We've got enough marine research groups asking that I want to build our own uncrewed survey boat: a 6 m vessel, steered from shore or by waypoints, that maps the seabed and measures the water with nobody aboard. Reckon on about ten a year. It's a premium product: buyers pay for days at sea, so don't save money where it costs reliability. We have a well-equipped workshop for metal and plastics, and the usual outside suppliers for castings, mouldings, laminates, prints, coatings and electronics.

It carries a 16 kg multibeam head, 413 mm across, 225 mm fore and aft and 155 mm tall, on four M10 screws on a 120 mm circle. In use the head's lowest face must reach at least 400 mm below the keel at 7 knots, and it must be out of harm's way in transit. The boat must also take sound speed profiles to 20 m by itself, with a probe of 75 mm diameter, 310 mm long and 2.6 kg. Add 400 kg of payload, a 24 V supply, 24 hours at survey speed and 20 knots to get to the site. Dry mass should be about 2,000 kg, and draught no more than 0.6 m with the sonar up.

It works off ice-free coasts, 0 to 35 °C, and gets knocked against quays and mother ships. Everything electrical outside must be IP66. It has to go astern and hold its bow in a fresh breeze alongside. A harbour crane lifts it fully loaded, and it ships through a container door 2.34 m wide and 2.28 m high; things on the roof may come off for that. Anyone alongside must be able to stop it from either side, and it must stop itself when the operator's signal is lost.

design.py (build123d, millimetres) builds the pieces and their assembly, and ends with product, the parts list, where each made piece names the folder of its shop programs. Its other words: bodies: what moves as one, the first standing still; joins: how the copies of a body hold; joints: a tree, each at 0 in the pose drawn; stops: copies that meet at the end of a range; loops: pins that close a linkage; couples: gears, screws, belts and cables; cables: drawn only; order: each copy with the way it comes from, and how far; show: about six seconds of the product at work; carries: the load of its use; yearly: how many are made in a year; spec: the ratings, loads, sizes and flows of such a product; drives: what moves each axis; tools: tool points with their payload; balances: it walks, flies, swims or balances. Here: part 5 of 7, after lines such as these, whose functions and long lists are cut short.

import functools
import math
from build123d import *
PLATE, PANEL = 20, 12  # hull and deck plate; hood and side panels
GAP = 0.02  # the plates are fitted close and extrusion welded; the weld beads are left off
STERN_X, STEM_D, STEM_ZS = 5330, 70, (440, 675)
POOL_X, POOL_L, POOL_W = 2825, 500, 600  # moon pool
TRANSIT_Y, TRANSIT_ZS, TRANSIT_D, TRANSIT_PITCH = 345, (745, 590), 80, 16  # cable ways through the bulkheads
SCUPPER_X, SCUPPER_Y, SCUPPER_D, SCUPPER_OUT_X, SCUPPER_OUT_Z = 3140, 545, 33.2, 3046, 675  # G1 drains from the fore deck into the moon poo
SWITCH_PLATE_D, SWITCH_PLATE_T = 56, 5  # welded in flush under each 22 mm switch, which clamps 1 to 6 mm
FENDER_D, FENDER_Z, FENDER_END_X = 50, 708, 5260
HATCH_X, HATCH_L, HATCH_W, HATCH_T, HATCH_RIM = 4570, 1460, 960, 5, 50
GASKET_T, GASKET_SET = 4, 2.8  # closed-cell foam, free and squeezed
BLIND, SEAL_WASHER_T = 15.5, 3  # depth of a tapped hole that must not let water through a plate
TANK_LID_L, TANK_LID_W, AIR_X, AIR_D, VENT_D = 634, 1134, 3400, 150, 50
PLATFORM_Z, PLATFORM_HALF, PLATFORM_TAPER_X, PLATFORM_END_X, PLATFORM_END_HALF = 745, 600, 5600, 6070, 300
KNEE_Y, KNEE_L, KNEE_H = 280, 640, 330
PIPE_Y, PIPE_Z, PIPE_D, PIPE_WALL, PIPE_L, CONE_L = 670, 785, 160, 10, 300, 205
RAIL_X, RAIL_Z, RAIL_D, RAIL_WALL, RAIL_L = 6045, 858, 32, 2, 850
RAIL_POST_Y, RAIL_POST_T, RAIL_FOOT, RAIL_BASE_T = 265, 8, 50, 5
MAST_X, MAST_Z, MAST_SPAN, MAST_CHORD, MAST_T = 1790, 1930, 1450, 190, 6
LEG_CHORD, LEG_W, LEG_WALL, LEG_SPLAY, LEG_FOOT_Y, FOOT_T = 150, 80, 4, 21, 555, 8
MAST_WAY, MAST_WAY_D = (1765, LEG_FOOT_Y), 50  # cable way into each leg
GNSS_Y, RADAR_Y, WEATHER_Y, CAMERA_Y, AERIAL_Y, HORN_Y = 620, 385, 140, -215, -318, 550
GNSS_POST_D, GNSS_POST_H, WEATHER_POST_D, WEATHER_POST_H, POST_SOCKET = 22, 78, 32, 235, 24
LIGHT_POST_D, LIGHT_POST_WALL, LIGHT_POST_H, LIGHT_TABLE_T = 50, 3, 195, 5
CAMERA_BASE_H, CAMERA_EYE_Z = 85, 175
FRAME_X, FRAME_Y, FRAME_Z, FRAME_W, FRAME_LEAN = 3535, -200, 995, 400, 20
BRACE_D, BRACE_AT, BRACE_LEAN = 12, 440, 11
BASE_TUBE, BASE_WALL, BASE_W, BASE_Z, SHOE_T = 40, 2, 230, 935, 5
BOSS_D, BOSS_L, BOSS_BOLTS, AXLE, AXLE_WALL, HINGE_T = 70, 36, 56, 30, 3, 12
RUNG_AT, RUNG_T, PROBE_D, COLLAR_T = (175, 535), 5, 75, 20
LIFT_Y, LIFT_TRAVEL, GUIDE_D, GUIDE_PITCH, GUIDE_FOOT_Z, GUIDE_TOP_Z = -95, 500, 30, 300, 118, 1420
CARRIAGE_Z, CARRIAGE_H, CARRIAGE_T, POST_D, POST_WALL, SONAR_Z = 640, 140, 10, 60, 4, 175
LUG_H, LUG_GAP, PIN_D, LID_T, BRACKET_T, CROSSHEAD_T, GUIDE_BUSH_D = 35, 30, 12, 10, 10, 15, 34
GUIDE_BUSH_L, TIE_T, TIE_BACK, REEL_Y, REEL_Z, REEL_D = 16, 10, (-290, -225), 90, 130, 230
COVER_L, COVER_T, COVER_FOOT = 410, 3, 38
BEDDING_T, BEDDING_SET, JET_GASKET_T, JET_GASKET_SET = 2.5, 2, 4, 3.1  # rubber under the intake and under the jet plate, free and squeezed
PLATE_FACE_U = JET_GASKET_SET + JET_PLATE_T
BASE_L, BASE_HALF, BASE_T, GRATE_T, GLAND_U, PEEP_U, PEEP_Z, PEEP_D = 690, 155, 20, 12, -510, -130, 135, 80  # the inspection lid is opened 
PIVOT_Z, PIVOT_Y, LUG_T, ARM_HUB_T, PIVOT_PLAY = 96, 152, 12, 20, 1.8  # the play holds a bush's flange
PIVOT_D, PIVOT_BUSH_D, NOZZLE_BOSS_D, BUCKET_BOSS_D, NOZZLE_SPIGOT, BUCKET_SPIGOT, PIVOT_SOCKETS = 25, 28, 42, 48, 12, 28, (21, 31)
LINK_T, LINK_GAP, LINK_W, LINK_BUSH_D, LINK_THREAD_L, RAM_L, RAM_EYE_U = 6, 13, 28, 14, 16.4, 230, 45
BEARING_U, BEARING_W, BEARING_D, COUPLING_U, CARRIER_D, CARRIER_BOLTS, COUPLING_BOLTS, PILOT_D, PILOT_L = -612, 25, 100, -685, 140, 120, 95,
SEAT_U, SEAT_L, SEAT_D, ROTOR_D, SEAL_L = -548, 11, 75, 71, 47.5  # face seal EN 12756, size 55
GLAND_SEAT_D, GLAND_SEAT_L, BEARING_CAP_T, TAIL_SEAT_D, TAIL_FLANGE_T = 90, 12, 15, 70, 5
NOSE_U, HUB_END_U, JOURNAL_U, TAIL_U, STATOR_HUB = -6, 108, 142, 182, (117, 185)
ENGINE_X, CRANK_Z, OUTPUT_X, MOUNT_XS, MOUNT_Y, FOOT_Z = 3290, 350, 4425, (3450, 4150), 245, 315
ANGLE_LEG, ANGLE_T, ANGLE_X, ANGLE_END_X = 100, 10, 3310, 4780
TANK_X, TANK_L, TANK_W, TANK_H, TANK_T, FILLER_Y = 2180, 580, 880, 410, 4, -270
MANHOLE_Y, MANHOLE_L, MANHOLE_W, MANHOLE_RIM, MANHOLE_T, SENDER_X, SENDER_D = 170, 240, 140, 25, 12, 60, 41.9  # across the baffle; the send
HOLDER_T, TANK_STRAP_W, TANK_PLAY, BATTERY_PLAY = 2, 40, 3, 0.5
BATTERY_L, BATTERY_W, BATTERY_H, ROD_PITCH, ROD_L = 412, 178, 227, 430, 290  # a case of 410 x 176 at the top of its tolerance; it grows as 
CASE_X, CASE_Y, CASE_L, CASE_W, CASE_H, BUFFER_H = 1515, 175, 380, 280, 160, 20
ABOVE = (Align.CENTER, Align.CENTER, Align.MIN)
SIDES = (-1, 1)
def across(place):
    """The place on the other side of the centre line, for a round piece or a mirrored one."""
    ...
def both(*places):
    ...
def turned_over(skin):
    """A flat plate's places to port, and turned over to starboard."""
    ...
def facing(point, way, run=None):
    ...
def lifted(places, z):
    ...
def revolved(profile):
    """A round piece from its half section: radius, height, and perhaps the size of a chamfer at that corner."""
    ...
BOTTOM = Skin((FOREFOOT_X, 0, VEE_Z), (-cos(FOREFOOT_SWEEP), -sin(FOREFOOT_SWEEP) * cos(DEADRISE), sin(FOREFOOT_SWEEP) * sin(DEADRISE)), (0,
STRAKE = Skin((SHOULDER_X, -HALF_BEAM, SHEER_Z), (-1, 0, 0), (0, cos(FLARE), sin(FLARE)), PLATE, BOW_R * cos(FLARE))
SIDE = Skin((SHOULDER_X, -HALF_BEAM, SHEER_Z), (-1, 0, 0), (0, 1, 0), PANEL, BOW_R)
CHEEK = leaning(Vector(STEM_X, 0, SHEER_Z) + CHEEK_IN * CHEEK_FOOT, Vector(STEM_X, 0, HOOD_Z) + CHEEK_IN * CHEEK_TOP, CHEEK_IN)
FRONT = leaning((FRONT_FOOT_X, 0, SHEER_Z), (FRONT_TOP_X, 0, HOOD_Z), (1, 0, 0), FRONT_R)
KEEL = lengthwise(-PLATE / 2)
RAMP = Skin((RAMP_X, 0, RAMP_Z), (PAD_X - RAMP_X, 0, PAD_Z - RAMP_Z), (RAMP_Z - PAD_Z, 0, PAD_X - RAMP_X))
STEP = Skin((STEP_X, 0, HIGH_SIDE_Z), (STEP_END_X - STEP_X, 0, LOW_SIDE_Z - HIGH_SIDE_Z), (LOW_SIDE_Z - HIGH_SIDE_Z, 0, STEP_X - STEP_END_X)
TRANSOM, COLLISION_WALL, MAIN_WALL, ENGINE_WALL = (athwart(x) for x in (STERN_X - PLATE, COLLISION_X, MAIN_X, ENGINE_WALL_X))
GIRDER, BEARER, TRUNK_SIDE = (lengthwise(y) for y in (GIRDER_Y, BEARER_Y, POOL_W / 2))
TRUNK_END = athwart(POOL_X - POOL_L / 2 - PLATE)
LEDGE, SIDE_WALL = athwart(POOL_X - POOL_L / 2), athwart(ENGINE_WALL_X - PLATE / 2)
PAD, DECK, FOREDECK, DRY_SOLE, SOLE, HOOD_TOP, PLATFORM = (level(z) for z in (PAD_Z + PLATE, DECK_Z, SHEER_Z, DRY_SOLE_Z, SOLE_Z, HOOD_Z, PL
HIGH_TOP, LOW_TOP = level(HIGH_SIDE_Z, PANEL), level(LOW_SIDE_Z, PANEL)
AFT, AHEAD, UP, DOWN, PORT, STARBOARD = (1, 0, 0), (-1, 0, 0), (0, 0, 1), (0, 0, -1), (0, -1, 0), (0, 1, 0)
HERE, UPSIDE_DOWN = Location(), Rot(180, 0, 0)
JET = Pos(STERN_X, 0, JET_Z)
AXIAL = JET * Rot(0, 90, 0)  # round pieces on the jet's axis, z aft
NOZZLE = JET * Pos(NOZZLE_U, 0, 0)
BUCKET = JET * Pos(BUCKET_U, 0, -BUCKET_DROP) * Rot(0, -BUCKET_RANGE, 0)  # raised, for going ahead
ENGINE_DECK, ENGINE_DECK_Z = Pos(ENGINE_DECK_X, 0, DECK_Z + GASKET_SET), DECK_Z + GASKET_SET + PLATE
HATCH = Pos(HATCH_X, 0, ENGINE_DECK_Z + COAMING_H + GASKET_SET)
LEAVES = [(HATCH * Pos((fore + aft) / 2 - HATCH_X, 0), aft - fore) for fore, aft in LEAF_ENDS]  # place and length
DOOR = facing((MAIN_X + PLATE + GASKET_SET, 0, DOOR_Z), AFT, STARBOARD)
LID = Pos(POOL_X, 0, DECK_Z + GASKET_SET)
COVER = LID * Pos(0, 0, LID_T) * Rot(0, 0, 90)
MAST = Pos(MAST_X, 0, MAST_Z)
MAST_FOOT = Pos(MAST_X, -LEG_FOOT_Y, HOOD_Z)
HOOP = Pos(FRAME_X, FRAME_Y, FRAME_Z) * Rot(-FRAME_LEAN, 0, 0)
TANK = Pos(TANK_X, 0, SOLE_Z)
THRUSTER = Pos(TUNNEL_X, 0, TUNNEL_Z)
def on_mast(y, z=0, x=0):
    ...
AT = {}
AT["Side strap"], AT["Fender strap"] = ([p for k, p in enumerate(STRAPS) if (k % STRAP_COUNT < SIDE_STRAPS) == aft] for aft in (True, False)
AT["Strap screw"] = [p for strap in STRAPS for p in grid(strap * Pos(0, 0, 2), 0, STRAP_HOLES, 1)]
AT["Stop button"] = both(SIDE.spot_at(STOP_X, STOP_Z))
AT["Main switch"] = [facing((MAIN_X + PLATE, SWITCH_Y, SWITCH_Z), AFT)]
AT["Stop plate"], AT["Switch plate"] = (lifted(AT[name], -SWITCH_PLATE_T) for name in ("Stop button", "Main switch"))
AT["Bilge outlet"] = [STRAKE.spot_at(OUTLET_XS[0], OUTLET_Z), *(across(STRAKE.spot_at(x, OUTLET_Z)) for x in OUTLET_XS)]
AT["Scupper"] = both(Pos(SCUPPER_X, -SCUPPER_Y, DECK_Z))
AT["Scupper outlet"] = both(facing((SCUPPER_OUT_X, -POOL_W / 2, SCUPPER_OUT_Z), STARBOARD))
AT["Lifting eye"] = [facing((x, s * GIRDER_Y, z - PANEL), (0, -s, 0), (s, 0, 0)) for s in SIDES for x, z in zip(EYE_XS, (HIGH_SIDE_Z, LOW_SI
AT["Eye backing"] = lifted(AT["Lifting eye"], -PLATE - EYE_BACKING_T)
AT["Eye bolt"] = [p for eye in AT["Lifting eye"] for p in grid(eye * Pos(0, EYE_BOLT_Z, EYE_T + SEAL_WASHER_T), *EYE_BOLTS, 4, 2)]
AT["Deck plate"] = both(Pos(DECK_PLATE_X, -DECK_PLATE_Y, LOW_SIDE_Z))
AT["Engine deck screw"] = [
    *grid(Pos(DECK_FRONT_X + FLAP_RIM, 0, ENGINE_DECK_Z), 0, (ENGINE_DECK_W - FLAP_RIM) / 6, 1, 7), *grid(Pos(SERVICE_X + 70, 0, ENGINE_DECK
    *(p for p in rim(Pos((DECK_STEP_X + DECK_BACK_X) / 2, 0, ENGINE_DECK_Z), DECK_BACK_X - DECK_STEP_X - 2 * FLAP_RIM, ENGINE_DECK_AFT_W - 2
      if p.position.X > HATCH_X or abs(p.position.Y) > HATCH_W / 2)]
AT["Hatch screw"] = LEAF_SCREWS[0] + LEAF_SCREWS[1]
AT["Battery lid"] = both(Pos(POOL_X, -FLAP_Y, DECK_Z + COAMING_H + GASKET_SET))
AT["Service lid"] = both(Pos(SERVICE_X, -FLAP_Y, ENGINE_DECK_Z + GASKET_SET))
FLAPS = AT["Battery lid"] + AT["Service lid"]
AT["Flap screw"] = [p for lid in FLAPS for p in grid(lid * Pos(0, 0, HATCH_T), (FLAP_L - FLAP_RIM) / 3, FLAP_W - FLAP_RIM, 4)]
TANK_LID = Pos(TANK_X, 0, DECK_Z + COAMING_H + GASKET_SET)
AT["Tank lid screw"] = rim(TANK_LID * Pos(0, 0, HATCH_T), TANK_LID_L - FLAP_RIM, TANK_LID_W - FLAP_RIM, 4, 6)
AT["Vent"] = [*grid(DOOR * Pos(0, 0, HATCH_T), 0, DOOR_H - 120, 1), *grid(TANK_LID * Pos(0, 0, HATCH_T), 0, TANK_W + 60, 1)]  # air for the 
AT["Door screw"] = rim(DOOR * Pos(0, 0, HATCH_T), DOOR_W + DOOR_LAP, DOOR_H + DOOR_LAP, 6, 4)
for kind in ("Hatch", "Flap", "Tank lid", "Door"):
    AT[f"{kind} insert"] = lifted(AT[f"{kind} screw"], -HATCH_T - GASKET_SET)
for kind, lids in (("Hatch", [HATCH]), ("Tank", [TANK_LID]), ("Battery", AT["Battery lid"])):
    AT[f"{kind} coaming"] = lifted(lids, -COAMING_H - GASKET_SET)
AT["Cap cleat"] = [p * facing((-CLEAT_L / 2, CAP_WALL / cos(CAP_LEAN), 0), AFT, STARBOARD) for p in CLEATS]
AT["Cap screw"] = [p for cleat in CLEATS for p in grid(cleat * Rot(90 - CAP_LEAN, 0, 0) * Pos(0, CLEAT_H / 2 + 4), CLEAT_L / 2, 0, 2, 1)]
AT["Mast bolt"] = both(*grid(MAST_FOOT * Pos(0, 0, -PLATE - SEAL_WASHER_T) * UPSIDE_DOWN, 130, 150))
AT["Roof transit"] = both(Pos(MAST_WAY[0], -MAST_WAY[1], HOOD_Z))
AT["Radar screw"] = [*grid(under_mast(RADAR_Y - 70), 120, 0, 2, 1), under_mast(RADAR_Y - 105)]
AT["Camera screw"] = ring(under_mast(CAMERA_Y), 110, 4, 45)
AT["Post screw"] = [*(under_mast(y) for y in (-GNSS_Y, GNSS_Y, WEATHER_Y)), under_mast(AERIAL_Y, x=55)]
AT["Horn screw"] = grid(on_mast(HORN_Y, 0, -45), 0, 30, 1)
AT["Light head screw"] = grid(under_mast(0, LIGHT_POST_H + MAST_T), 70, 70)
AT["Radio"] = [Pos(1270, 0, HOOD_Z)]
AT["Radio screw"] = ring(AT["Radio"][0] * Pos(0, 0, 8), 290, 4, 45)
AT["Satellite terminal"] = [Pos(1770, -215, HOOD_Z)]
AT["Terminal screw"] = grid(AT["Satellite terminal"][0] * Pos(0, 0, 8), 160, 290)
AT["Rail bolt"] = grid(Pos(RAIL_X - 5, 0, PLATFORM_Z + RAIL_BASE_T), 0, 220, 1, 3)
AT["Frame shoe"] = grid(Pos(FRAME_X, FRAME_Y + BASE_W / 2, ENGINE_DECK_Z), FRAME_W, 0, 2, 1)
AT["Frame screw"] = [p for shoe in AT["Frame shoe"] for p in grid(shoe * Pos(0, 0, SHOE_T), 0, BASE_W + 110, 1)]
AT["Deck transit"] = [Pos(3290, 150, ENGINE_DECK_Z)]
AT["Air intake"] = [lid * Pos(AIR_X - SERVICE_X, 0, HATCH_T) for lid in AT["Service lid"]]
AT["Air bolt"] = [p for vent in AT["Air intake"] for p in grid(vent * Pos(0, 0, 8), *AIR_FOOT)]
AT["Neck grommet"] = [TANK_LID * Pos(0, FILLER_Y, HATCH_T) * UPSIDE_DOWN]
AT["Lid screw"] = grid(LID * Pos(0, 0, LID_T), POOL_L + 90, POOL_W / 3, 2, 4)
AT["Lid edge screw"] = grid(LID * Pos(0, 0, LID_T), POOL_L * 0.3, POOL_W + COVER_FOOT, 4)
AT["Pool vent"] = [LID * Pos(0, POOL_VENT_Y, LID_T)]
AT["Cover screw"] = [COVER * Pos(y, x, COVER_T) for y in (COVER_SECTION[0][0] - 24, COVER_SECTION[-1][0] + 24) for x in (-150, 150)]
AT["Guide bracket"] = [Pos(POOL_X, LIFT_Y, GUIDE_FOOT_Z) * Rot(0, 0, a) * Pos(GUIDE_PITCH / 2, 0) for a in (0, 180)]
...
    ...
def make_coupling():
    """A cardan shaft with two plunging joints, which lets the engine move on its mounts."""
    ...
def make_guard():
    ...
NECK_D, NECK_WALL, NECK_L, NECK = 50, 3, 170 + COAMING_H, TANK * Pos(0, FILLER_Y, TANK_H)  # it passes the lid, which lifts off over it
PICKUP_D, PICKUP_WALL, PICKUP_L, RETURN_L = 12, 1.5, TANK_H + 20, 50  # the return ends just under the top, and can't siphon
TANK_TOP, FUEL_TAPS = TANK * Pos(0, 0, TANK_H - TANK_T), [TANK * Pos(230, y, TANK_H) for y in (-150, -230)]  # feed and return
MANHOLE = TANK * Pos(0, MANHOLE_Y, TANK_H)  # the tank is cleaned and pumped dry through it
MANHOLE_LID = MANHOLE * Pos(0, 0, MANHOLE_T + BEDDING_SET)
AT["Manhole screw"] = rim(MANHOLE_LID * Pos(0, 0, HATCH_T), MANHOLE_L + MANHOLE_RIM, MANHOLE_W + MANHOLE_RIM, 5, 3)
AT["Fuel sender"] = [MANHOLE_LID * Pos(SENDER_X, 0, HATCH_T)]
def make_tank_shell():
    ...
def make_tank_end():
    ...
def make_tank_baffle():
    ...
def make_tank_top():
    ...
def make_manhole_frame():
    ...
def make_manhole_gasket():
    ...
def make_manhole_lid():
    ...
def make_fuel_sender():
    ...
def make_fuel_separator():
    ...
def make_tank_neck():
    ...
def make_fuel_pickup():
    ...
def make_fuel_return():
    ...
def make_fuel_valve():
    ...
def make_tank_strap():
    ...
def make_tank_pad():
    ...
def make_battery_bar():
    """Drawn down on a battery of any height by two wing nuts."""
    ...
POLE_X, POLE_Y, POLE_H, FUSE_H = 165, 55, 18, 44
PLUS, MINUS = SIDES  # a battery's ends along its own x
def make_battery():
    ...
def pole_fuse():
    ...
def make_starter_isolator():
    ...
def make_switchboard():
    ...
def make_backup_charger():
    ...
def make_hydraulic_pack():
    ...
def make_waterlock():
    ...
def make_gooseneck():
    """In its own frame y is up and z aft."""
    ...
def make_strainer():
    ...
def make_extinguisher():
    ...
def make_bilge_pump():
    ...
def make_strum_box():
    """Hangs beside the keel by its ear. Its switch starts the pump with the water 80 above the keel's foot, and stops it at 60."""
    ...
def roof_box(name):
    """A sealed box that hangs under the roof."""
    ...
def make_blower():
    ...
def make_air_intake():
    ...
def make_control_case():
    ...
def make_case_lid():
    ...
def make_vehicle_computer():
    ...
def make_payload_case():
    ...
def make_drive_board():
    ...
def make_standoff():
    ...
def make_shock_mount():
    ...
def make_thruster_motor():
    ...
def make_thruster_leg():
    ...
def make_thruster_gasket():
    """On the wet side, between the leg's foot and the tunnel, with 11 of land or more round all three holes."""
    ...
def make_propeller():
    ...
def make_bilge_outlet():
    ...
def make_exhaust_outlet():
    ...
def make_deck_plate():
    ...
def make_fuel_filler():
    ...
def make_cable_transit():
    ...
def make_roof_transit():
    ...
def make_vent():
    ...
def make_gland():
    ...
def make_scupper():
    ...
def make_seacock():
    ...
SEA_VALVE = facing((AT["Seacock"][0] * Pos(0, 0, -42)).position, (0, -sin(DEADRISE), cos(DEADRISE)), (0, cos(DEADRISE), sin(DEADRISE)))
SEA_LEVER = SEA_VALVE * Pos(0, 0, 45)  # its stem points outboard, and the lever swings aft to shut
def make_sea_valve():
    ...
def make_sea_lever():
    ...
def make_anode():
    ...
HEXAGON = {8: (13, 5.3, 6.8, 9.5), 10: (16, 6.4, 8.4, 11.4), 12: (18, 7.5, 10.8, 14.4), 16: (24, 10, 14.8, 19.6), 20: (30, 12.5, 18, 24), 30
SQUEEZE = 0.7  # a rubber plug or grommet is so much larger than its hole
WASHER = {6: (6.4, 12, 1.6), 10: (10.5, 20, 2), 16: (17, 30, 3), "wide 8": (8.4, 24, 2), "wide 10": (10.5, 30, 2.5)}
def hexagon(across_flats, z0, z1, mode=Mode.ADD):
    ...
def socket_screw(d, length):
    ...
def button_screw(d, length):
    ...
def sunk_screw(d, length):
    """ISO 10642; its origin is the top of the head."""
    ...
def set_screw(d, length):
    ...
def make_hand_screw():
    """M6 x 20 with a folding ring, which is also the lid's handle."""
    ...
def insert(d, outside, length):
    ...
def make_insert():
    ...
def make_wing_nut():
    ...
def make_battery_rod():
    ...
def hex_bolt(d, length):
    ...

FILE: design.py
def lock_nut(d):
    flats, _, high, collar = HEXAGON[d]
    with BuildPart() as nut:
        hexagon(flats, 0, high)
        Cylinder(0.47 * flats, collar, align=ABOVE)
        Cylinder(d / 2, collar, align=ABOVE, mode=Mode.SUBTRACT)
    return nut.part


def thin_nut(d, flats, high):
    with BuildPart() as nut:
        hexagon(flats, 0, high)
        Cylinder(d / 2, high, align=ABOVE, mode=Mode.SUBTRACT)
    return nut.part


def plain_ring(bore, outside, width):
    return revolved([(bore / 2, 0), (outside / 2, 0), (outside / 2, width), (bore / 2, width)])


def flanged_bush(bore, outside, length, flange, lip):
    """Its flange lies below z = 0."""
    return revolved([(bore / 2, -lip), (flange / 2, -lip), (flange / 2, 0), (outside / 2, 0), (outside / 2, length - lip, 0.3), (bore / 2, length - lip)])


def make_rail_plug():
    bore = RAIL_D / 2 - RAIL_WALL + SQUEEZE / 2
    return revolved([(0, -4), (RAIL_D / 2, -4, 2), (RAIL_D / 2, 0), (bore, 0), (bore, 14, 1), (bore - 2, 14), (bore - 2, 0), (0, 0)])


def make_link_screw():
    """ISO 7379, 12 x 25."""
    shoulder = LINK_H
    with BuildPart() as screw:
        add(revolved([(0, -LINK_THREAD_L), (5, -LINK_THREAD_L, 0.8), (5, 0), (5.98, 0), (5.98, shoulder), (9, shoulder), (9, shoulder + 9, 0.8), (0, shoulder + 9)]))
        hexagon(6, shoulder + 4, shoulder + 9, Mode.SUBTRACT)
    return screw.part


def shaft_seal(d, outside, w):
    """Lip seal with its air side on z = 0."""
    r, h = d / 2, (outside - d) / 2
    ring = [(0.93, 0), (1, 0.1), (1, 0.9), (0.93, 1), (0.76, 1), (0.72, 0.95), (0.72, 0.28)]
    lip = [(0.3, 0.28), (0.25, 0.42), (0.3, 0.56), (0.3, 0.76), (0.36, 0.8), (0.36, 0.88), (0.3, 0.95), (0.23, 0.95), (0, 0.72), (0.205, 0.28), (0.22, 0)]
    with BuildPart() as seal:
        with BuildSketch(Plane.XZ):
            with BuildLine():
                Polyline(*[(r + a * h, b * w) for a, b in ring], *[(r + a * w, b * w) for a, b in lip], close=True)
            make_face()
            with Locations((r + 0.34 * w, 0.66 * w)):
                Circle(0.07 * w)  # garter spring
        revolve(axis=Axis.Z)
    return seal.part


def o_ring(bore):
    """3 thick, in a groove 2.4 deep."""
    with BuildPart() as seal:
        Torus(bore / 2 - 0.9, 1.5)
    return seal.part


def behind(places, thickness):
    """Where a washer or nut sits, at the far side of what those screws pass."""
    return [p * Pos(0, 0, -thickness) * UPSIDE_DOWN for p in places]


def along_shaft(*us):
    return [AXIAL * Pos(0, 0, u) for u in us]


def slab(point, run, way, t):
    """A plate's place, centred on its thickness."""
    return facing(point, way, run) * Pos(0, 0, -t / 2)


# Wide washers bear on the plastic. Where a bolt passes the hull's skin, its head lies on a sealing washer.
SEALED = ("Mast", "Transom", "Eye")
for kind in SEALED:
    AT[f"{kind} seal"] = lifted(AT[f"{kind} bolt"], -SEAL_WASHER_T)
THROUGH_BOLTS = {"Mast": (FOOT_T + PLATE, 10), "Transom": (PLATE_FACE_U + PLATE, 10), "Cap": (ANGLE_T + PLATE, "wide 10"),
                 "Mount": (6 + ANGLE_T, 10), "Rail": (RAIL_BASE_T + PLATE, "wide 8")}
for kind, (grip, washer) in THROUGH_BOLTS.items():
    AT[f"{kind} washer"] = behind(AT[f"{kind} bolt"], grip + SEAL_WASHER_T * (kind in SEALED))
    AT[f"{kind} nut"] = lifted(AT[f"{kind} washer"], WASHER[washer][2])
AT["Air nut"] = behind(AT["Air bolt"], 8 + HATCH_T)
PANEL_NUTS = {  # thread, across flats, height, plate
    "Stop button": (22, 28, 6, SWITCH_PLATE_T), "Bilge outlet": (26.4, 34, 8, PLATE), "Exhaust outlet": (90, 110, 14, PLATE), "Deck plate": (80, 96, 10, PANEL),
    "Cable transit": (TRANSIT_D - 0.5, 92, 10, PLATE), "Seacock": (41.9, 54, 10, PLATE), "Main switch": (22, 28, 6, SWITCH_PLATE_T), "Vent": (VENT_D, 60, 8, HATCH_T),
    "Fuel sender": (SENDER_D, 54, 10, HATCH_T), **dict.fromkeys(("Scupper", "Scupper outlet"), (SCUPPER_D, 42, 10, PLATE)), **dict.fromkeys(("Roof transit", "Deck transit"), (MAST_WAY_D, 60, 8, PLATE))}
for kind, size in PANEL_NUTS.items():
    AT[f"{kind} nut"] = behind(AT[kind], size[3])
PINS = [LIFT * facing((0, -LUG_GAP / 2 - PIN_LUG_T, z), PORT) for z in (LOW_PIN_Z, TOP_PIN_Z)]
COLLAR_SEATS = [HOOP * Pos(0, 0, z + RUNG_T + COLLAR_T) * p for z in RUNG_AT for p in COLLAR_SCREWS]
BASE_ENDS = [FRAME_X + s * FRAME_W / 2 for s in SIDES]

AT |= {
    "Bottom port": [BOTTOM.place], "Bottom starboard": [across(BOTTOM.place)], "Strake port": [STRAKE.place], "Strake starboard": [across(STRAKE.place)],
    "Fore keel": [KEEL.place], "Stem bar": [STEM_BAR], "Aft keel": [KEEL.place], "Ramp": [RAMP.place], "Intake pad": [PAD.place], "Transom": [TRANSOM.place],
    "Collision bulkhead": [COLLISION_WALL.place], "Main bulkhead": [MAIN_WALL.place], "Engine bulkhead": [ENGINE_WALL.place], "Side bulkhead": turned_over(SIDE_WALL),
    "Girder port": turned_over(GIRDER)[:1], "Girder starboard": turned_over(GIRDER)[1:], "Bearer": turned_over(BEARER), "Trunk side": turned_over(TRUNK_SIDE),
    "Trunk end": [TRUNK_END.place, Pos(POOL_L + PLATE, 0, 0) * TRUNK_END.place], "Tunnel": [TUNNEL], "Foredeck": [FOREDECK.place],
    "Dry sole": [DRY_SOLE.place], "Tank sole": [SOLE.place], "Shelf port": [SOLE.place], "Shelf starboard": [SOLE.place], "Deck": [DECK.place],
    "Engine deck": [ENGINE_DECK], "Engine deck gasket": lifted([ENGINE_DECK], -GASKET_SET), "Hatch gasket": lifted([HATCH], -GASKET_SET), "Fore hatch": [LEAVES[0][0]], "Hatch": [LEAVES[1][0]],
    "Door gasket": [DOOR * Pos(0, 0, -GASKET_SET)], "Door": [DOOR], "Flap gasket": lifted(FLAPS, -GASKET_SET), "Tank lid": [TANK_LID], "Tank lid gasket": lifted([TANK_LID], -GASKET_SET),
    "Foam core": in_side_tanks(FOAM_XS, FOAM_L), "Gooseneck frame": [GOOSENECK_FRAME], "Stringer": both(Pos(FRAME_XS[0], -FOAM_Y - FOAM_TOP / 2, FOAM_Z + FOAM_H)),
    "Chock": [p * Rot(0, 0, a) * Pos(l / 2 + play, w / 2 + play) for p, l, w, play in [(p, BATTERY_L, BATTERY_W, BATTERY_PLAY) for p in AT["Battery"]] + [(TANK, TANK_L, TANK_W, TANK_PLAY)] for a in (0, 180)],

    "Hood front": [FRONT.place], "Cheek": turned_over(CHEEK), "Hood top": [HOOD_TOP.place],
    **{f"{name} {hand}": [place] for name in ("Hood side", "Wing", "High side") for hand, place in zip(("port", "starboard"), both(SIDE.place))},
    "Low side": turned_over(LOW_SIDE), "High top": turned_over(HIGH_TOP), "Step top": turned_over(STEP), "Low top": turned_over(LOW_TOP),
    "Cap": [CAP],
    "Fender": [Pos(0, 0, FENDER_Z), Pos(0, 0, FENDER_Z) * UPSIDE_DOWN],
    "Platform": [PLATFORM.place], "Knee": [slab((STERN_X + GAP, s * KNEE_Y, PLATFORM_Z - PLATE - GAP), AFT, PORT, PLATE) for s in SIDES],
    "Gusset": [slab((STERN_X + GAP, s * PIPE_Y, PIPE_Z - PIPE_D / 2 - GAP), AFT, PORT, PLATE) for s in SIDES],
    "Stern pipe": both(facing((STERN_X, -PIPE_Y, PIPE_Z), AFT)), "Stern cone": both(facing((STERN_X + PIPE_L, -PIPE_Y, PIPE_Z), AFT)),
    "Rail": [facing((RAIL_X, -RAIL_L / 2, RAIL_Z), STARBOARD)], "Rail base": [RAIL_BASE], "Rail plug": both(facing((RAIL_X, -RAIL_L / 2, RAIL_Z), STARBOARD)),
    "Rail post": [slab((RAIL_X, s * RAIL_POST_Y, RAIL_Z), AFT, PORT, RAIL_POST_T) for s in SIDES],
    "Mast wing": [MAST], "Mast foot": both(MAST_FOOT), "Mast leg": [LEG, OTHER_LEG * LEG],
    "Leg grommet": [leg * p * UPSIDE_DOWN for leg in (HERE, OTHER_LEG) for p in LEG_WAYS], "Wing grommet": lifted(WING_WAYS[1:], -MAST_T),
    "Light post": [MAST], "Light table": [on_mast(0, LIGHT_POST_H)], "Light head": [LIGHT_HEAD], "Light lens": lifted([LIGHT_HEAD], 96) + lifted([LIGHT_HEAD], 157),
    "GNSS post": [on_mast(s * GNSS_Y) for s in SIDES], "GNSS antenna": [on_mast(s * GNSS_Y, GNSS_POST_H) for s in SIDES],
    "Weather post": [on_mast(WEATHER_Y)], "Weather sensor": [on_mast(WEATHER_Y, WEATHER_POST_H)], "Aerial": [on_mast(AERIAL_Y, x=55)], "Horn": [on_mast(HORN_Y, -MAST_T, -45)],
    "Radar base": [on_mast(RADAR_Y)], "Radar scanner": [on_mast(RADAR_Y)], "Radar dome": [on_mast(RADAR_Y, RADAR_FLOOR)],
    "Camera base": [on_mast(CAMERA_Y)], "Camera yoke": [on_mast(CAMERA_Y)], "Camera eye": [on_mast(CAMERA_Y, CAMERA_EYE_Z)],
    "Base tube": [facing((BASE_ENDS[0] + BASE_TUBE / 2, FRAME_Y + y, BASE_Z), AFT, UP) for y in (0, BASE_W)],
    "Base end": [facing((x, FRAME_Y - BASE_TUBE, BASE_Z), STARBOARD, UP) for x in BASE_ENDS],
    "Base leg": [Pos(x, FRAME_Y + y, ENGINE_DECK_Z + SHOE_T) for x in BASE_ENDS for y in (0, BASE_W)],
    "Hoop": [HOOP], "Axle": [HOOP * facing(((BOSS_L - FRAME_W) / 2, 0, 0), AFT, UP)], "Hinge lug": [HINGE_LUG], "Drive plate": [DRIVE_PLATE], "Tilt drive": [TILT_DRIVE], "Tilt output": [TILT_DRIVE],
    "Winch": [WINCH], "Winch drum": [DRUM], "Winch line": [DRUM], "Probe latch": [LATCH], "Latch bolt": [LATCH], "Sheave": [SHEAVE], "Sheave cheek": [SHEAVE * Pos(0, 0, z) for z in (-LINK_H / 2, LINK_GAP / 2)],
    "Brace": [Pos(x, BRACE_TOP.Y, BRACE_TOP.Z) * Rot(BRACE_LEAN, 0, 0) * Pos(0, 0, -BRACE_L) * Rot(0, 0, -90) for x in BASE_ENDS],
    **{name: lifted([HOOP], z) for name, z in zip(("Rung", "Winch rung"), RUNG_AT)}, **{name: lifted([HOOP], z + RUNG_T) for name, z in zip(("Probe collar", "Probe cradle"), RUNG_AT)},
    "Collar washer": COLLAR_SEATS, "Collar screw": lifted(COLLAR_SEATS, WASHER[6][2]),
    "Pinch screw": [HOOP * Pos(0, 0, RUNG_AT[0] + RUNG_T) * COLLAR_PINCH],
    "Probe body": [HOOP], "Probe thimble": [Pos(PROBE_PIN)], "Probe cage": [HOOP], "Probe rest": lifted([HOOP], AXLE / 2),
    "Guide": lifted(GUIDES, GUIDE_FOOT_Z), "Guide tie": lifted([LIFT], GUIDE_FOOT_Z), "Guide stop": lifted(GUIDES, GUIDE_FOOT_Z + TIE_T), "Guide foot screw": behind(lifted(GUIDES, GUIDE_FOOT_Z), BRACKET_T),
    "Guide top screw": lifted(GUIDES, GUIDE_TOP_Z + CROSSHEAD_T), "Crosshead": [LIFT * Pos(0, 0, GUIDE_TOP_Z)], "Pool lid": [LID], "Lid grommet": [p * UPSIDE_DOWN for p in LID_WAYS],
    "Pool ledge": [LEDGE.place, Pos(POOL_L - PLATE, 0, 0) * LEDGE.place], "Pool shutter": [SHUTTER], "Pool gasket": lifted([LID], -GASKET_SET),
    "Guide seal": lifted(GUIDES, LID.position.Z - GUIDE_SEAL_H + SQUEEZE), "Actuator grommet": [LID * Pos(0, LIFT_Y, LID_T) * UPSIDE_DOWN],
    "Carriage floor": [LIFT * Pos(0, 0, CARRIAGE_Z)], "Carriage top": [LIFT * Pos(0, 0, CARRIAGE_Z + CARRIAGE_H)],
    "Guide bush": [p * Pos(0, 0, CARRIAGE_Z + z + CARRIAGE_T) * UPSIDE_DOWN for z in (0, CARRIAGE_H) for p in GUIDES],
    "Sonar post": [Pos(POOL_X, 0, SONAR_Z + CARRIAGE_T)], "Sonar flange": [Pos(POOL_X, 0, SONAR_Z)], "Sonar": [Pos(POOL_X, 0, SONAR_Z)], "Sonar screw": SONAR_SCREWS,
    "Pin lug": [LIFT * slab((0, s * (LUG_GAP + PIN_LUG_T) / 2, z), run, PORT, PIN_LUG_T) for z, run in ((LOW_PIN_Z, AFT), (TOP_PIN_Z, AHEAD)) for s in SIDES],
    "Actuator": [LIFT * Pos(0, 0, TOP_PIN_Z)], "Actuator rod": [LIFT * Pos(0, 0, LOW_PIN_Z)], "Pin bolt": PINS, "Pin nut": behind(PINS, LUG_GAP + 2 * PIN_LUG_T),
    "Cover port": [COVER], "Cover starboard": [COVER], "Cover end": [COVER * slab((0, s * (COVER_L - COVER_T) / 2, 0), AFT, PORT, COVER_T) for s in SIDES],
    "Intake": [JET], "Grate": [GRATE], "Jet plate": [JET_PLATE], "Stator": [JET], "Nozzle": [NOZZLE], "Bucket": [BUCKET], "Inspection lid": [PEEP], "Lid seal": lifted([PEEP], -8),
    **{name: [AXIAL] for name in ("Pump housing", "Wear ring", "Shaft", "Impeller", "Tail bearing", "Bearing carrier", "Bearing cap", "Drive flange", *KEYS)},
    **dict.fromkeys(("Bearing inner", "Bearing outer"), along_shaft(BEARING_U + BEARING_W, BEARING_U)), "Seal seat": along_shaft(SEAT_U), "Seal rotor": along_shaft(SEAT_U), "Oil seal": along_shaft(BEARING_U - BEARING_CAP_T),
    "Carrier seal": along_shaft(sum(CARRIER_GROOVE) / 2), "Intake gasket": [INTAKE_SEAT], "Jet gasket": lifted([JET_PLATE], -JET_GASKET_SET),
    "Impeller nut": along_shaft(HUB_END_U), "Flange nut": behind(along_shaft(NUT_U), 0),
    "Bearer cap port": ANGLES[:1], "Bearer cap starboard": ANGLES[1:], "Engine": [Pos(ENGINE_X, 0, 0)], "Exhaust riser": [Pos(ENGINE_X, 0, 0)], "Engine output": [OUTPUT], "Coupling": [OUTPUT], "Guard": [GUARD],
    "Engine washer": lifted(AT["Engine mount"], FOOT_Z + 20 - CAP_TOP_Z), "Engine nut": lifted(AT["Engine mount"], FOOT_Z + 20 + WASHER[16][2] - CAP_TOP_Z),
    "Tank shell": [TANK * Rot(0, 0, 90)], "Tank top": [TANK_TOP], "Tank baffle": [TANK * slab((0, 0, TANK_H - TANK_T), STARBOARD, AFT, TANK_T)],
    "Tank end": [TANK * slab((s * (TANK_L - TANK_T) / 2, 0, TANK_H - TANK_T), STARBOARD, AFT, TANK_T) for s in SIDES],
    "Tank neck": [NECK], "Fuel filler": lifted([NECK], NECK_L), "Tank pad": lifted(AT["Tank strap"], TANK_H),
    "Manhole frame": [MANHOLE], "Manhole gasket": lifted([MANHOLE], MANHOLE_T), "Manhole lid": [MANHOLE_LID],
    "Fuel pickup": lifted(FUEL_TAPS[:1], 20 - TANK_H), "Fuel return": lifted(FUEL_TAPS[1:], -10), "Fuel valve": lifted(FUEL_TAPS[:1], 20 + PICKUP_L - TANK_H),
    **{f"{name} fuse": [AT["Battery"][k] * Pos(PLUS * POLE_X, POLE_Y, BATTERY_H)] for name, k in (("Service", 0), ("Backup", 2), ("Starter", 4))},
    "Control case": CASES[:1], "Payload case": CASES[1:], "Case lid": lifted(CASES[:1], CASE_H), "Vehicle computer": [COMPUTER], "Drive board": [BOARD],
    "Sea valve": [SEA_VALVE], "Sea lever": [SEA_LEVER], "Thruster motor": [THRUSTER], "Thruster gasket": [THRUSTER], "Thruster leg": [THRUSTER], "Propeller": [THRUSTER * facing((0, -66, 0), PORT)], "Thruster screw": THRUSTER_SCREWS,
}


def placed(part, name):
    return [place * part for place in AT[name]]


if __name__ == "__main__":
    assembly = Compound(children=[
        *placed(make_bottom_port(), "Bottom port"),  # Bottom port
        *placed(make_bottom_starboard(), "Bottom starboard"),  # Bottom starboard
        *placed(make_strake_port(), "Strake port"),  # Strake port
        *placed(make_strake_starboard(), "Strake starboard"),  # Strake starboard
        *placed(make_fore_keel(), "Fore keel"),  # Fore keel
        *placed(make_stem_bar(), "Stem bar"),  # Stem bar
        *placed(make_aft_keel(), "Aft keel"),  # Aft keel
        *placed(make_side_frame(), "Side frame"),  # Side frame
        *placed(make_gooseneck_frame(), "Gooseneck frame"),  # Gooseneck frame
        *placed(make_stringer(), "Stringer"),  # Stringer
        *placed(make_chock(), "Chock"),  # Chock
        *placed(make_battery_bar(), "Battery bar"),  # Battery bar
        *placed(make_ramp(), "Ramp"),  # Ramp
        *placed(make_intake_pad(), "Intake pad"),  # Intake pad
        *placed(make_transom(), "Transom"),  # Transom
        *placed(make_collision_bulkhead(), "Collision bulkhead"),  # Collision bulkhead
        *placed(make_main_bulkhead(), "Main bulkhead"),  # Main bulkhead
        *placed(make_switch_plate(), "Switch plate"),  # Switch plate
        *placed(make_engine_bulkhead(), "Engine bulkhead"),  # Engine bulkhead
        *placed(make_side_bulkhead(), "Side bulkhead"),  # Side bulkhead
        *placed(make_girder_port(), "Girder port"),  # Girder port
        *placed(make_girder_starboard(), "Girder starboard"),  # Girder starboard
        *placed(make_bearer(), "Bearer"),  # Bearer
        *placed(make_trunk_side(), "Trunk side"),  # Trunk side
        *placed(make_trunk_end(), "Trunk end"),  # Trunk end
        *placed(make_pool_ledge(), "Pool ledge"),  # Pool ledge
        *placed(make_tunnel(), "Tunnel"),  # Tunnel
        *placed(make_foredeck(), "Foredeck"),  # Foredeck
        *placed(make_dry_sole(), "Dry sole"),  # Dry sole
        *placed(make_tank_sole(), "Tank sole"),  # Tank sole
        *placed(make_shelf_port(), "Shelf port"),  # Shelf port
        *placed(make_shelf_starboard(), "Shelf starboard"),  # Shelf starboard
        *placed(make_wing_port(), "Wing port"),  # Wing port
        *placed(make_wing_starboard(), "Wing starboard"),  # Wing starboard
        *placed(make_hood_top(), "Hood top"),  # Hood top
        *placed(make_cap_cleat(), "Cap cleat"),  # Cap cleat
        *placed(make_knee(), "Knee"),  # Knee
        *placed(make_gusset(), "Gusset"),  # Gusset
        *placed(make_stern_pipe(), "Stern pipe"),  # Stern pipe
        *placed(make_stern_cone(), "Stern cone"),  # Stern cone
        *placed(make_deck(), "Deck"),  # Deck
        *placed(make_engine_deck(), "Engine deck"),  # Engine deck

        *placed(make_battery_coaming(), "Battery coaming"),  # Battery coaming
        *placed(make_tank_coaming(), "Tank coaming"),  # Tank coaming
        *placed(make_hatch_coaming(), "Hatch coaming"),  # Hatch coaming
        *placed(make_high_top(), "High top"),  # High top
        *placed(make_step_top(), "Step top"),  # Step top
        *placed(make_low_top(), "Low top"),  # Low top
        *placed(make_platform(), "Platform"),  # Platform
        *placed(make_hood_front(), "Hood front"),  # Hood front
        *placed(make_cheek(), "Cheek"),  # Cheek
        *placed(make_hood_side_port(), "Hood side port"),  # Hood side port
        *placed(make_hood_side_starboard(), "Hood side starboard"),  # Hood side starboard
        *placed(make_switch_plate(), "Stop plate"),  # Stop plate
        *placed(make_high_side_port(), "High side port"),  # High side port
        *placed(make_high_side_starboard(), "High side starboard"),  # High side starboard
        *placed(make_low_side(), "Low side"),  # Low side
        *placed(make_foam_core(), "Foam core"),  # Foam core
        *placed(make_cap(), "Cap"),  # Cap
        *placed(make_hatch(), "Hatch"),  # Hatch
        *placed(make_fore_hatch(), "Fore hatch"),  # Fore hatch
        *placed(make_battery_lid(), "Battery lid"),  # Battery lid
        *placed(make_service_lid(), "Service lid"),  # Service lid
        *placed(make_tank_lid(), "Tank lid"),  # Tank lid
        *placed(make_door(), "Door"),  # Door
        *placed(make_mast_wing(), "Mast wing"),  # Mast wing
        *placed(make_mast_foot(), "Mast foot"),  # Mast foot
        *placed(make_light_table(), "Light table"),  # Light table
        *placed(make_rail_post(), "Rail post"),  # Rail post
        *placed(make_cover_port(), "Cover port"),  # Cover port
        *placed(make_cover_starboard(), "Cover starboard"),  # Cover starboard
        *placed(make_cover_end(), "Cover end"),  # Cover end
        *placed(make_jet_plate(), "Jet plate"),  # Jet plate
        *placed(make_guard(), "Guard"),  # Guard
        *placed(make_tank_shell(), "Tank shell"),  # Tank shell
        *placed(make_tank_top(), "Tank top"),  # Tank top
        *placed(make_tank_end(), "Tank end"),  # Tank end
        *placed(make_tank_baffle(), "Tank baffle"),  # Tank baffle
        *placed(make_manhole_frame(), "Manhole frame"),  # Manhole frame
        *placed(make_manhole_lid(), "Manhole lid"),  # Manhole lid
        *placed(make_pool_lid(), "Pool lid"),  # Pool lid
        *placed(make_hatch_gasket(), "Hatch gasket"),  # Hatch gasket
        *placed(make_engine_deck_gasket(), "Engine deck gasket"),  # Engine deck gasket
        *placed(make_tank_pad(), "Tank pad"),  # Tank pad
        *placed(make_door_gasket(), "Door gasket"),  # Door gasket
        *placed(make_flap_gasket(), "Flap gasket"),  # Flap gasket
        *placed(make_tank_lid_gasket(), "Tank lid gasket"),  # Tank lid gasket
        *placed(make_pool_gasket(), "Pool gasket"),  # Pool gasket
        *placed(make_jet_gasket(), "Jet gasket"),  # Jet gasket
        *placed(make_intake_gasket(), "Intake gasket"),  # Intake gasket
        *placed(make_manhole_gasket(), "Manhole gasket"),  # Manhole gasket
        *placed(make_mast_leg(), "Mast leg"),  # Mast leg
        *placed(make_light_post(), "Light post"),  # Light post
        *placed(make_rail(), "Rail"),  # Rail
        *placed(make_rail_base(), "Rail base"),  # Rail base
        *placed(make_gnss_post(), "GNSS post"),  # GNSS post
        *placed(make_weather_post(), "Weather post"),  # Weather post
        *placed(make_pump_housing(), "Pump housing"),  # Pump housing
        *placed(make_bearing_carrier(), "Bearing carrier"),  # Bearing carrier
        *placed(make_bearing_cap(), "Bearing cap"),  # Bearing cap
        *placed(make_inspection_lid(), "Inspection lid"),  # Inspection lid
        *placed(make_bearer_cap_port(), "Bearer cap port"),  # Bearer cap port
        *placed(make_bearer_cap_starboard(), "Bearer cap starboard"),  # Bearer cap starboard
        *placed(make_eye_backing(), "Eye backing"),  # Eye backing
        *placed(make_tank_neck(), "Tank neck"),  # Tank neck
        *placed(make_fuel_pickup(), "Fuel pickup"),  # Fuel pickup
        *placed(make_fuel_return(), "Fuel return"),  # Fuel return
        *placed(make_base_tube(), "Base tube"),  # Base tube
        *placed(make_base_end(), "Base end"),  # Base end
        *placed(make_base_leg(), "Base leg"),  # Base leg
        *placed(make_frame_shoe(), "Frame shoe"),  # Frame shoe
        *placed(make_hoop_boss(), "Hoop boss"),  # Hoop boss
        *placed(make_axle(), "Axle"),  # Axle
        *placed(make_hinge_lug(), "Hinge lug"),  # Hinge lug
        *placed(make_drive_plate(), "Drive plate"),  # Drive plate
        *placed(make_probe_rest(), "Probe rest"),  # Probe rest
        *placed(make_hoop(), "Hoop"),  # Hoop
        *placed(make_brace(), "Brace"),  # Brace
        *placed(make_rung(), "Rung"),  # Rung
        *placed(make_winch_rung(), "Winch rung"),  # Winch rung
        *placed(make_sheave_cheek(), "Sheave cheek"),  # Sheave cheek
        *placed(make_guide(), "Guide"),  # Guide
        *placed(make_guide_bracket(), "Guide bracket"),  # Guide bracket
        *placed(make_guide_tie(), "Guide tie"),  # Guide tie
        *placed(make_carriage_floor(), "Carriage floor"),  # Carriage floor
        *placed(make_carriage_top(), "Carriage top"),  # Carriage top
        *placed(make_sonar_post(), "Sonar post"),  # Sonar post
        *placed(make_sonar_flange(), "Sonar flange"),  # Sonar flange
        *placed(make_shutter_hanger(), "Shutter hanger"),  # Shutter hanger
        *placed(make_pool_shutter(), "Pool shutter"),  # Pool shutter
        *placed(make_pin_lug(), "Pin lug"),  # Pin lug
        *placed(make_crosshead(), "Crosshead"),  # Crosshead
        *placed(make_grate(), "Grate"),  # Grate
        *placed(make_shaft(), "Shaft"),  # Shaft
        *placed(make_drive_flange(), "Drive flange"),  # Drive flange
        *placed(make_impeller(), "Impeller"),  # Impeller
        *placed(make_wear_ring(), "Wear ring"),  # Wear ring
        *placed(make_pivot_sleeve(), "Pivot sleeve"),  # Pivot sleeve
        *placed(make_bucket_sleeve(), "Bucket sleeve"),  # Bucket sleeve
        *placed(make_steering_link(), "Steering link"),  # Steering link
        *placed(make_reverse_link(), "Reverse link"),  # Reverse link
        *placed(make_link_spacer(), "Link spacer"),  # Link spacer
        *placed(make_tank_strap(), "Tank strap"),  # Tank strap
        *placed(make_lifting_eye(), "Lifting eye"),  # Lifting eye
        *placed(make_probe_collar(), "Probe collar"),  # Probe collar
        *placed(make_probe_cradle(), "Probe cradle"),  # Probe cradle
        *placed(make_sheave(), "Sheave"),  # Sheave
        *placed(make_guide_stop(), "Guide stop"),  # Guide stop
        *placed(make_tail_bearing(), "Tail bearing"),  # Tail bearing
        *placed(make_intake(), "Intake"),  # Intake
        *placed(make_stator(), "Stator"),  # Stator
        *placed(make_nozzle(), "Nozzle"),  # Nozzle
        *placed(make_bucket(), "Bucket"),  # Bucket
        *placed(make_drive_board(), "Drive board"),  # Drive board
        *placed(make_fender(), "Fender"),  # Fender
        *placed(make_fender_strap(), "Fender strap"),  # Fender strap
        *placed(make_side_strap(), "Side strap"),  # Side strap
        *placed(make_stop_button(), "Stop button"),  # Stop button
        *placed(make_main_switch(), "Main switch"),  # Main switch
        *placed(make_bilge_outlet(), "Bilge outlet"),  # Bilge outlet
        *placed(make_scupper(), "Scupper"),  # Scupper
        *placed(make_scupper(), "Scupper outlet"),  # Scupper outlet
        *placed(make_exhaust_outlet(), "Exhaust outlet"),  # Exhaust outlet
        *placed(make_deck_plate(), "Deck plate"),  # Deck plate
        *placed(make_fuel_filler(), "Fuel filler"),  # Fuel filler
        *placed(make_cable_transit(), "Cable transit"),  # Cable transit
        *placed(make_roof_transit(), "Roof transit"),  # Roof transit
        *placed(make_roof_transit(), "Deck transit"),  # Deck transit
        *placed(make_vent(), "Vent"),  # Vent
        *placed(make_gland(), "Trunk gland"),  # Trunk gland
        *placed(make_pool_vent(), "Pool vent"),  # Pool vent
        *placed(make_gland(), "Fuel gland"),  # Fuel gland
        *placed(make_seacock(), "Seacock"),  # Seacock
        *placed(make_sea_valve(), "Sea valve"),  # Sea valve
        *placed(make_sea_lever(), "Sea lever"),  # Sea lever
        *placed(make_anode(), "Anode"),  # Anode
        *placed(make_air_intake(), "Air intake"),  # Air intake
        *placed(make_gnss_antenna(), "GNSS antenna"),  # GNSS antenna
        *placed(make_weather_sensor(), "Weather sensor"),  # Weather sensor
        *placed(make_aerial(), "Aerial"),  # Aerial
        *placed(make_horn(), "Horn"),  # Horn
        *placed(make_light_head(), "Light head"),  # Light head
        *placed(make_light_lens(), "Light lens"),  # Light lens
        *placed(make_radar_base(), "Radar base"),  # Radar base
        *placed(make_radar_dome(), "Radar dome"),  # Radar dome
        *placed(make_radar_scanner(), "Radar scanner"),  # Radar scanner
        *placed(make_camera_base(), "Camera base"),  # Camera base
        *placed(make_camera_yoke(), "Camera yoke"),  # Camera yoke
        *placed(make_camera_eye(), "Camera eye"),  # Camera eye
        *placed(make_radio(), "Radio"),  # Radio
        *placed(make_satellite_terminal(), "Satellite terminal"),  # Satellite terminal
        *placed(make_probe_body(), "Probe body"),  # Probe body
        *placed(make_probe_thimble(), "Probe thimble"),  # Probe thimble
        *placed(make_probe_cage(), "Probe cage"),  # Probe cage
        *placed(make_tilt_drive(), "Tilt drive"),  # Tilt drive
        *placed(make_tilt_output(), "Tilt output"),  # Tilt output
        *placed(make_winch(), "Winch"),  # Winch
        *placed(make_winch_drum(), "Winch drum"),  # Winch drum
        *placed(make_winch_line(), "Winch line"),  # Winch line
        *placed(make_probe_latch(), "Probe latch"),  # Probe latch
        *placed(make_latch_bolt(), "Latch bolt"),  # Latch bolt
        *placed(make_actuator(), "Actuator"),  # Actuator
        *placed(make_actuator_rod(), "Actuator rod"),  # Actuator rod
        *placed(make_sonar(), "Sonar"),  # Sonar
        *placed(make_cable_reel(), "Cable reel"),  # Cable reel
        *placed(flanged_bush(GUIDE_D + 0.25, GUIDE_BUSH_D, GUIDE_BUSH_L, 42, 2), "Guide bush"),  # Guide bush
        *placed(flanged_bush(PIVOT_D + 0.12, PIVOT_BUSH_D, LUG_T + 1.5, 35, 1.5), "Pivot bush"),  # Pivot bush
        *placed(flanged_bush(PIVOT_D + 0.12, PIVOT_BUSH_D, ARM_HUB_T + 1.5, 35, 1.5), "Bucket bush"),  # Bucket bush
        *placed(plain_ring(12.08, LINK_BUSH_D, LUG_T), "Link bush"),  # Link bush
        *placed(flanged_bush(21, 25 + SQUEEZE, 7, 29, 2), "Leg grommet"),  # Leg grommet
        *placed(flanged_bush(14, 18 + SQUEEZE, 7.5, 22, 1.5), "Wing grommet"),  # Wing grommet
        *placed(flanged_bush(9, 25 + SQUEEZE, 12, 29, 2), "Lid grommet"),  # Lid grommet
        *placed(flanged_bush(ACTUATOR_D - SQUEEZE, ACTUATOR_WAY_D + SQUEEZE, 14, 64, 2), "Actuator grommet"),  # Actuator grommet
        *placed(plain_ring(GUIDE_D - SQUEEZE, 42, GUIDE_SEAL_H), "Guide seal"),  # Guide seal
        *placed(flanged_bush(NECK_D - SQUEEZE, NECK_D + 10 + SQUEEZE, 12, 72, 4), "Neck grommet"),  # Neck grommet
        *placed(make_rail_plug(), "Rail plug"),  # Rail plug
        *placed(plain_ring(45, 72, BEARING_W), "Bearing inner"),  # Bearing inner
        *placed(plain_ring(72.1, BEARING_D, BEARING_W), "Bearing outer"),  # Bearing outer
        *placed(make_seal_seat(), "Seal seat"),  # Seal seat
        *placed(make_seal_rotor(), "Seal rotor"),  # Seal rotor
        *placed(set_screw(6, 8), "Seal screw"),  # Seal screw
        *placed(shaft_seal(55, 72, 8), "Oil seal"),  # Oil seal
        *placed(o_ring(PEEP_D), "Lid seal"),  # Lid seal
        *placed(o_ring(GLAND_SEAT_D), "Carrier seal"),  # Carrier seal
        *placed(key_shape("Impeller key"), "Impeller key"),  # Impeller key
        *placed(key_shape("Coupling key"), "Coupling key"),  # Coupling key
        *placed(lock_nut(30), "Impeller nut"),  # Impeller nut
        *placed(lock_nut(30), "Flange nut"),  # Flange nut
        *placed(lock_nut(10), "Link nut"),  # Link nut
        *placed(plain_ring(*WASHER[16]), "Engine washer"),  # Engine washer
        *placed(lock_nut(16), "Engine nut"),  # Engine nut
        *placed(lock_nut(12), "Pin nut"),  # Pin nut
        *placed(make_ram(), "Ram"),  # Ram
        *placed(make_ram_rod(), "Ram rod"),  # Ram rod
        *placed(make_link_screw(), "Link screw"),  # Link screw
        *placed(make_engine(), "Engine"),  # Engine
        *placed(make_exhaust_riser(), "Exhaust riser"),  # Exhaust riser
        *placed(make_engine_output(), "Engine output"),  # Engine output
        *placed(make_coupling(), "Coupling"),  # Coupling
        *placed(make_engine_mount(), "Engine mount"),  # Engine mount
        *placed(make_battery(), "Battery"),  # Battery
        *placed(make_battery_rod(), "Battery rod"),  # Battery rod
        *placed(make_wing_nut(), "Battery nut"),  # Battery nut
        *placed(pole_fuse(), "Service fuse"),  # Service fuse
        *placed(pole_fuse(), "Backup fuse"),  # Backup fuse
        *placed(pole_fuse(), "Starter fuse"),  # Starter fuse
        *placed(make_starter_isolator(), "Starter isolator"),  # Starter isolator
        *placed(socket_screw(6, 20), "Isolator screw"),  # Isolator screw
        *placed(make_fuel_valve(), "Fuel valve"),  # Fuel valve
        *placed(make_fuel_sender(), "Fuel sender"),  # Fuel sender
        *placed(make_fuel_separator(), "Fuel separator"),  # Fuel separator
        *placed(make_switchboard(), "Switchboard"),  # Switchboard
        *placed(make_backup_charger(), "Backup charger"),  # Backup charger
        *placed(make_hydraulic_pack(), "Hydraulic pack"),  # Hydraulic pack
        *placed(make_waterlock(), "Waterlock"),  # Waterlock
        *placed(make_gooseneck(), "Gooseneck"),  # Gooseneck
        *placed(make_strainer(), "Strainer"),  # Strainer
        *placed(make_extinguisher(), "Extinguisher"),  # Extinguisher
        *placed(make_bilge_pump(), "Bilge pump"),  # Bilge pump
        *placed(make_strum_box(), "Strum box"),  # Strum box
        *placed(roof_box("Mast junction"), "Mast junction"),  # Mast junction
        *placed(roof_box("Receiver box"), "Receiver box"),  # Receiver box
        *placed(roof_box("Stop receiver"), "Stop receiver"),  # Stop receiver
        *placed(make_blower(), "Blower"),  # Blower
        *placed(make_control_case(), "Control case"),  # Control case
        *placed(make_case_lid(), "Case lid"),  # Case lid
        *placed(make_vehicle_computer(), "Vehicle computer"),  # Vehicle computer
        *placed(make_payload_case(), "Payload case"),  # Payload case
        *placed(make_standoff(), "Standoff"),  # Standoff
        *placed(make_shock_mount(), "Shock mount"),  # Shock mount
        *placed(make_thruster_motor(), "Thruster motor"),  # Thruster motor
        *placed(make_thruster_leg(), "Thruster leg"),  # Thruster leg
        *placed(make_thruster_gasket(), "Thruster gasket"),  # Thruster gasket
        *placed(make_propeller(), "Propeller"),  # Propeller
        *placed(button_screw(6, 14), "Strap screw"),  # Strap screw
        *placed(button_screw(5, 16), "Tail screw"),  # Tail screw
        *placed(make_hand_screw(), "Hatch screw"),  # Hatch screw
        *placed(button_screw(6, 20), "Cap screw"),  # Cap screw
        *placed(make_hand_screw(), "Door screw"),  # Door screw
        *placed(button_screw(6, 20), "Flap screw"),  # Flap screw
        *placed(button_screw(6, 20), "Tank lid screw"),  # Tank lid screw
        *placed(make_insert(), "Hatch insert"),  # Hatch insert
        *placed(make_insert(), "Flap insert"),  # Flap insert
        *placed(make_insert(), "Tank lid insert"),  # Tank lid insert
        *placed(make_insert(), "Door insert"),  # Door insert
        *placed(insert(10, BRACKET_INSERT_D, BRACKET_INSERT_L), "Bracket insert"),  # Bracket insert
        *placed(sunk_screw(6, 35), "Engine deck screw"),  # Engine deck screw
        *placed(sunk_screw(6, 16), "Shutter screw"),  # Shutter screw
        *placed(sunk_screw(6, 25), "Lid edge screw"),  # Lid edge screw
        *placed(button_screw(6, 12), "Cover screw"),  # Cover screw
        *placed(button_screw(6, 12), "Guard screw"),  # Guard screw
        *placed(socket_screw(6, 16), "Radar screw"),  # Radar screw
        *placed(socket_screw(6, 16), "Camera screw"),  # Camera screw
        *placed(socket_screw(6, 16), "Horn screw"),  # Horn screw
        *placed(socket_screw(6, 16), "Light head screw"),  # Light head screw
        *placed(socket_screw(6, 25), "Ram screw"),  # Ram screw
        *placed(socket_screw(6, 30), "Collar screw"),  # Collar screw
        *placed(plain_ring(*WASHER[6]), "Collar washer"),  # Collar washer
        *placed(socket_screw(6, 45), "Pinch screw"),  # Pinch screw
        *placed(socket_screw(6, 45), "Boss screw"),  # Boss screw
        *placed(socket_screw(6, 16), "Winch screw"),  # Winch screw
        *placed(socket_screw(6, 16), "Manhole screw"),  # Manhole screw
        *placed(socket_screw(6, 16), "Strum screw"),  # Strum screw
        *placed(socket_screw(6, 16), "Latch screw"),  # Latch screw
        *placed(socket_screw(8, 25), "Radio screw"),  # Radio screw
        *placed(socket_screw(8, 25), "Terminal screw"),  # Terminal screw
        *placed(socket_screw(8, 25), "Air bolt"),  # Air bolt
        *placed(socket_screw(8, 25), "Unit screw"),  # Unit screw
        *placed(socket_screw(8, 25), "Blower screw"),  # Blower screw
        *placed(socket_screw(8, 25), "Frame screw"),  # Frame screw
        *placed(socket_screw(8, 25), "Drive screw"),  # Drive screw
        *placed(socket_screw(8, 25), "Gooseneck screw"),  # Gooseneck screw
        *placed(socket_screw(8, 16), "Reel screw"),  # Reel screw
        *placed(socket_screw(8, 30), "Lid screw"),  # Lid screw
        *placed(socket_screw(8, 20), "Tank screw"),  # Tank screw
        *placed(socket_screw(8, 20), "Inspection screw"),  # Inspection screw
        *placed(socket_screw(8, 20), "Anode screw"),  # Anode screw
        *placed(socket_screw(8, 12), "Case screw"),  # Case screw
        *placed(socket_screw(10, 140), "Carrier screw"),  # Carrier screw
        *placed(socket_screw(10, 20), "Post screw"),  # Post screw
        *placed(socket_screw(10, 45), "Pivot screw"),  # Pivot screw
        *placed(socket_screw(10, 80), "Bucket screw"),  # Bucket screw
        *placed(socket_screw(10, 30), "Sonar screw"),  # Sonar screw
        *placed(socket_screw(10, 30), "Guide top screw"),  # Guide top screw
        *placed(button_screw(10, 45), "Intake bolt"),  # Intake bolt
        *placed(socket_screw(10, 140), "Tie bolt"),  # Tie bolt
        *placed(socket_screw(5, 16), "Case lid screw"),  # Case lid screw
        *placed(socket_screw(4, 10), "Computer screw"),  # Computer screw
        *placed(socket_screw(3, 6), "Board screw"),  # Board screw
        *placed(hex_bolt(10, 50), "Mast bolt"),  # Mast bolt
        *placed(hex_bolt(10, 30), "Bracket bolt"),  # Bracket bolt
        *placed(hex_bolt(10, 50), "Transom bolt"),  # Transom bolt
        *placed(hex_bolt(10, 50), "Cap bolt"),  # Cap bolt
        *placed(hex_bolt(10, 35), "Mount bolt"),  # Mount bolt
        *placed(hex_bolt(10, 50), "Eye bolt"),  # Eye bolt
        *placed(hex_bolt(10, 25), "Coupling bolt"),  # Coupling bolt
        *placed(hex_bolt(10, 25), "Output bolt"),  # Output bolt
        *placed(hex_bolt(10, 25), "Guide foot screw"),  # Guide foot screw
        *placed(hex_bolt(8, 40), "Rail bolt"),  # Rail bolt
        *placed(hex_bolt(8, 40), "Thruster screw"),  # Thruster screw
        *placed(hex_bolt(12, 65), "Pin bolt"),  # Pin bolt
        *placed(plain_ring(*WASHER[10]), "Mast washer"),  # Mast washer
        *placed(plain_ring(*WASHER[10]), "Bracket washer"),  # Bracket washer
        *placed(plain_ring(*WASHER[10]), "Transom washer"),  # Transom washer
        *placed(plain_ring(*WASHER[10]), "Mount washer"),  # Mount washer
        *placed(plain_ring(*WASHER["wide 10"]), "Cap washer"),  # Cap washer
        *placed(plain_ring(10.2, 30, SEAL_WASHER_T), "Mast seal"),  # Mast seal
        *placed(plain_ring(10.2, 30, SEAL_WASHER_T), "Transom seal"),  # Transom seal
        *placed(plain_ring(10.2, 30, SEAL_WASHER_T), "Eye seal"),  # Eye seal
        *placed(lock_nut(10), "Mast nut"),  # Mast nut
        *placed(lock_nut(10), "Transom nut"),  # Transom nut
        *placed(lock_nut(10), "Cap nut"),  # Cap nut
        *placed(lock_nut(10), "Mount nut"),  # Mount nut
        *placed(plain_ring(*WASHER["wide 8"]), "Rail washer"),  # Rail washer
        *placed(lock_nut(8), "Rail nut"),  # Rail nut
        *placed(lock_nut(8), "Air nut"),  # Air nut
        *placed(thin_nut(*PANEL_NUTS["Stop button"][:3]), "Stop button nut"),  # Stop button nut
        *placed(thin_nut(*PANEL_NUTS["Bilge outlet"][:3]), "Bilge outlet nut"),  # Bilge outlet nut
        *placed(thin_nut(*PANEL_NUTS["Fuel sender"][:3]), "Fuel sender nut"),  # Fuel sender nut
        *placed(thin_nut(*PANEL_NUTS["Scupper"][:3]), "Scupper nut"),  # Scupper nut
        *placed(thin_nut(*PANEL_NUTS["Scupper outlet"][:3]), "Scupper outlet nut"),  # Scupper outlet nut
        *placed(thin_nut(*PANEL_NUTS["Exhaust outlet"][:3]), "Exhaust outlet nut"),  # Exhaust outlet nut
        *placed(thin_nut(*PANEL_NUTS["Deck plate"][:3]), "Deck plate nut"),  # Deck plate nut
        *placed(thin_nut(*PANEL_NUTS["Main switch"][:3]), "Main switch nut"),  # Main switch nut
        *placed(thin_nut(*PANEL_NUTS["Deck transit"][:3]), "Deck transit nut"),  # Deck transit nut
        *placed(thin_nut(*PANEL_NUTS["Cable transit"][:3]), "Cable transit nut"),  # Cable transit nut
        *placed(thin_nut(*PANEL_NUTS["Seacock"][:3]), "Seacock nut"),  # Seacock nut
        *placed(thin_nut(*PANEL_NUTS["Roof transit"][:3]), "Roof transit nut"),  # Roof transit nut
        *placed(thin_nut(*PANEL_NUTS["Vent"][:3]), "Vent nut"),  # Vent nut
    ])

HULL_PLASTIC, ACETAL, STAINLESS = "PP", "acetal (POM)", "stainless steel 316"
SHEET_ALLOY, BAR_ALLOY, CAST_ALLOY = "aluminium 5052-H32", "aluminium 6061-T6", "aluminium A356"
BLACK, GREY, YELLOW, WHITE, BLACK_PAINT = "#161618 plastic", "#4b4c52 plastic", "#e3cf22 plastic", "white plastic", "#1c1d20 paint"
ENGINE_UNIT = "four-cylinder marine turbodiesel 145 kW at 3500 rpm with damper, 1:1 gearbox, water-jacketed high-rise exhaust, 12 V starter and 24 V alternator"
RAM_UNIT = "hydraulic cylinder 32 x 16 x 140, 160 bar, flange mounted, with stroke sensor"
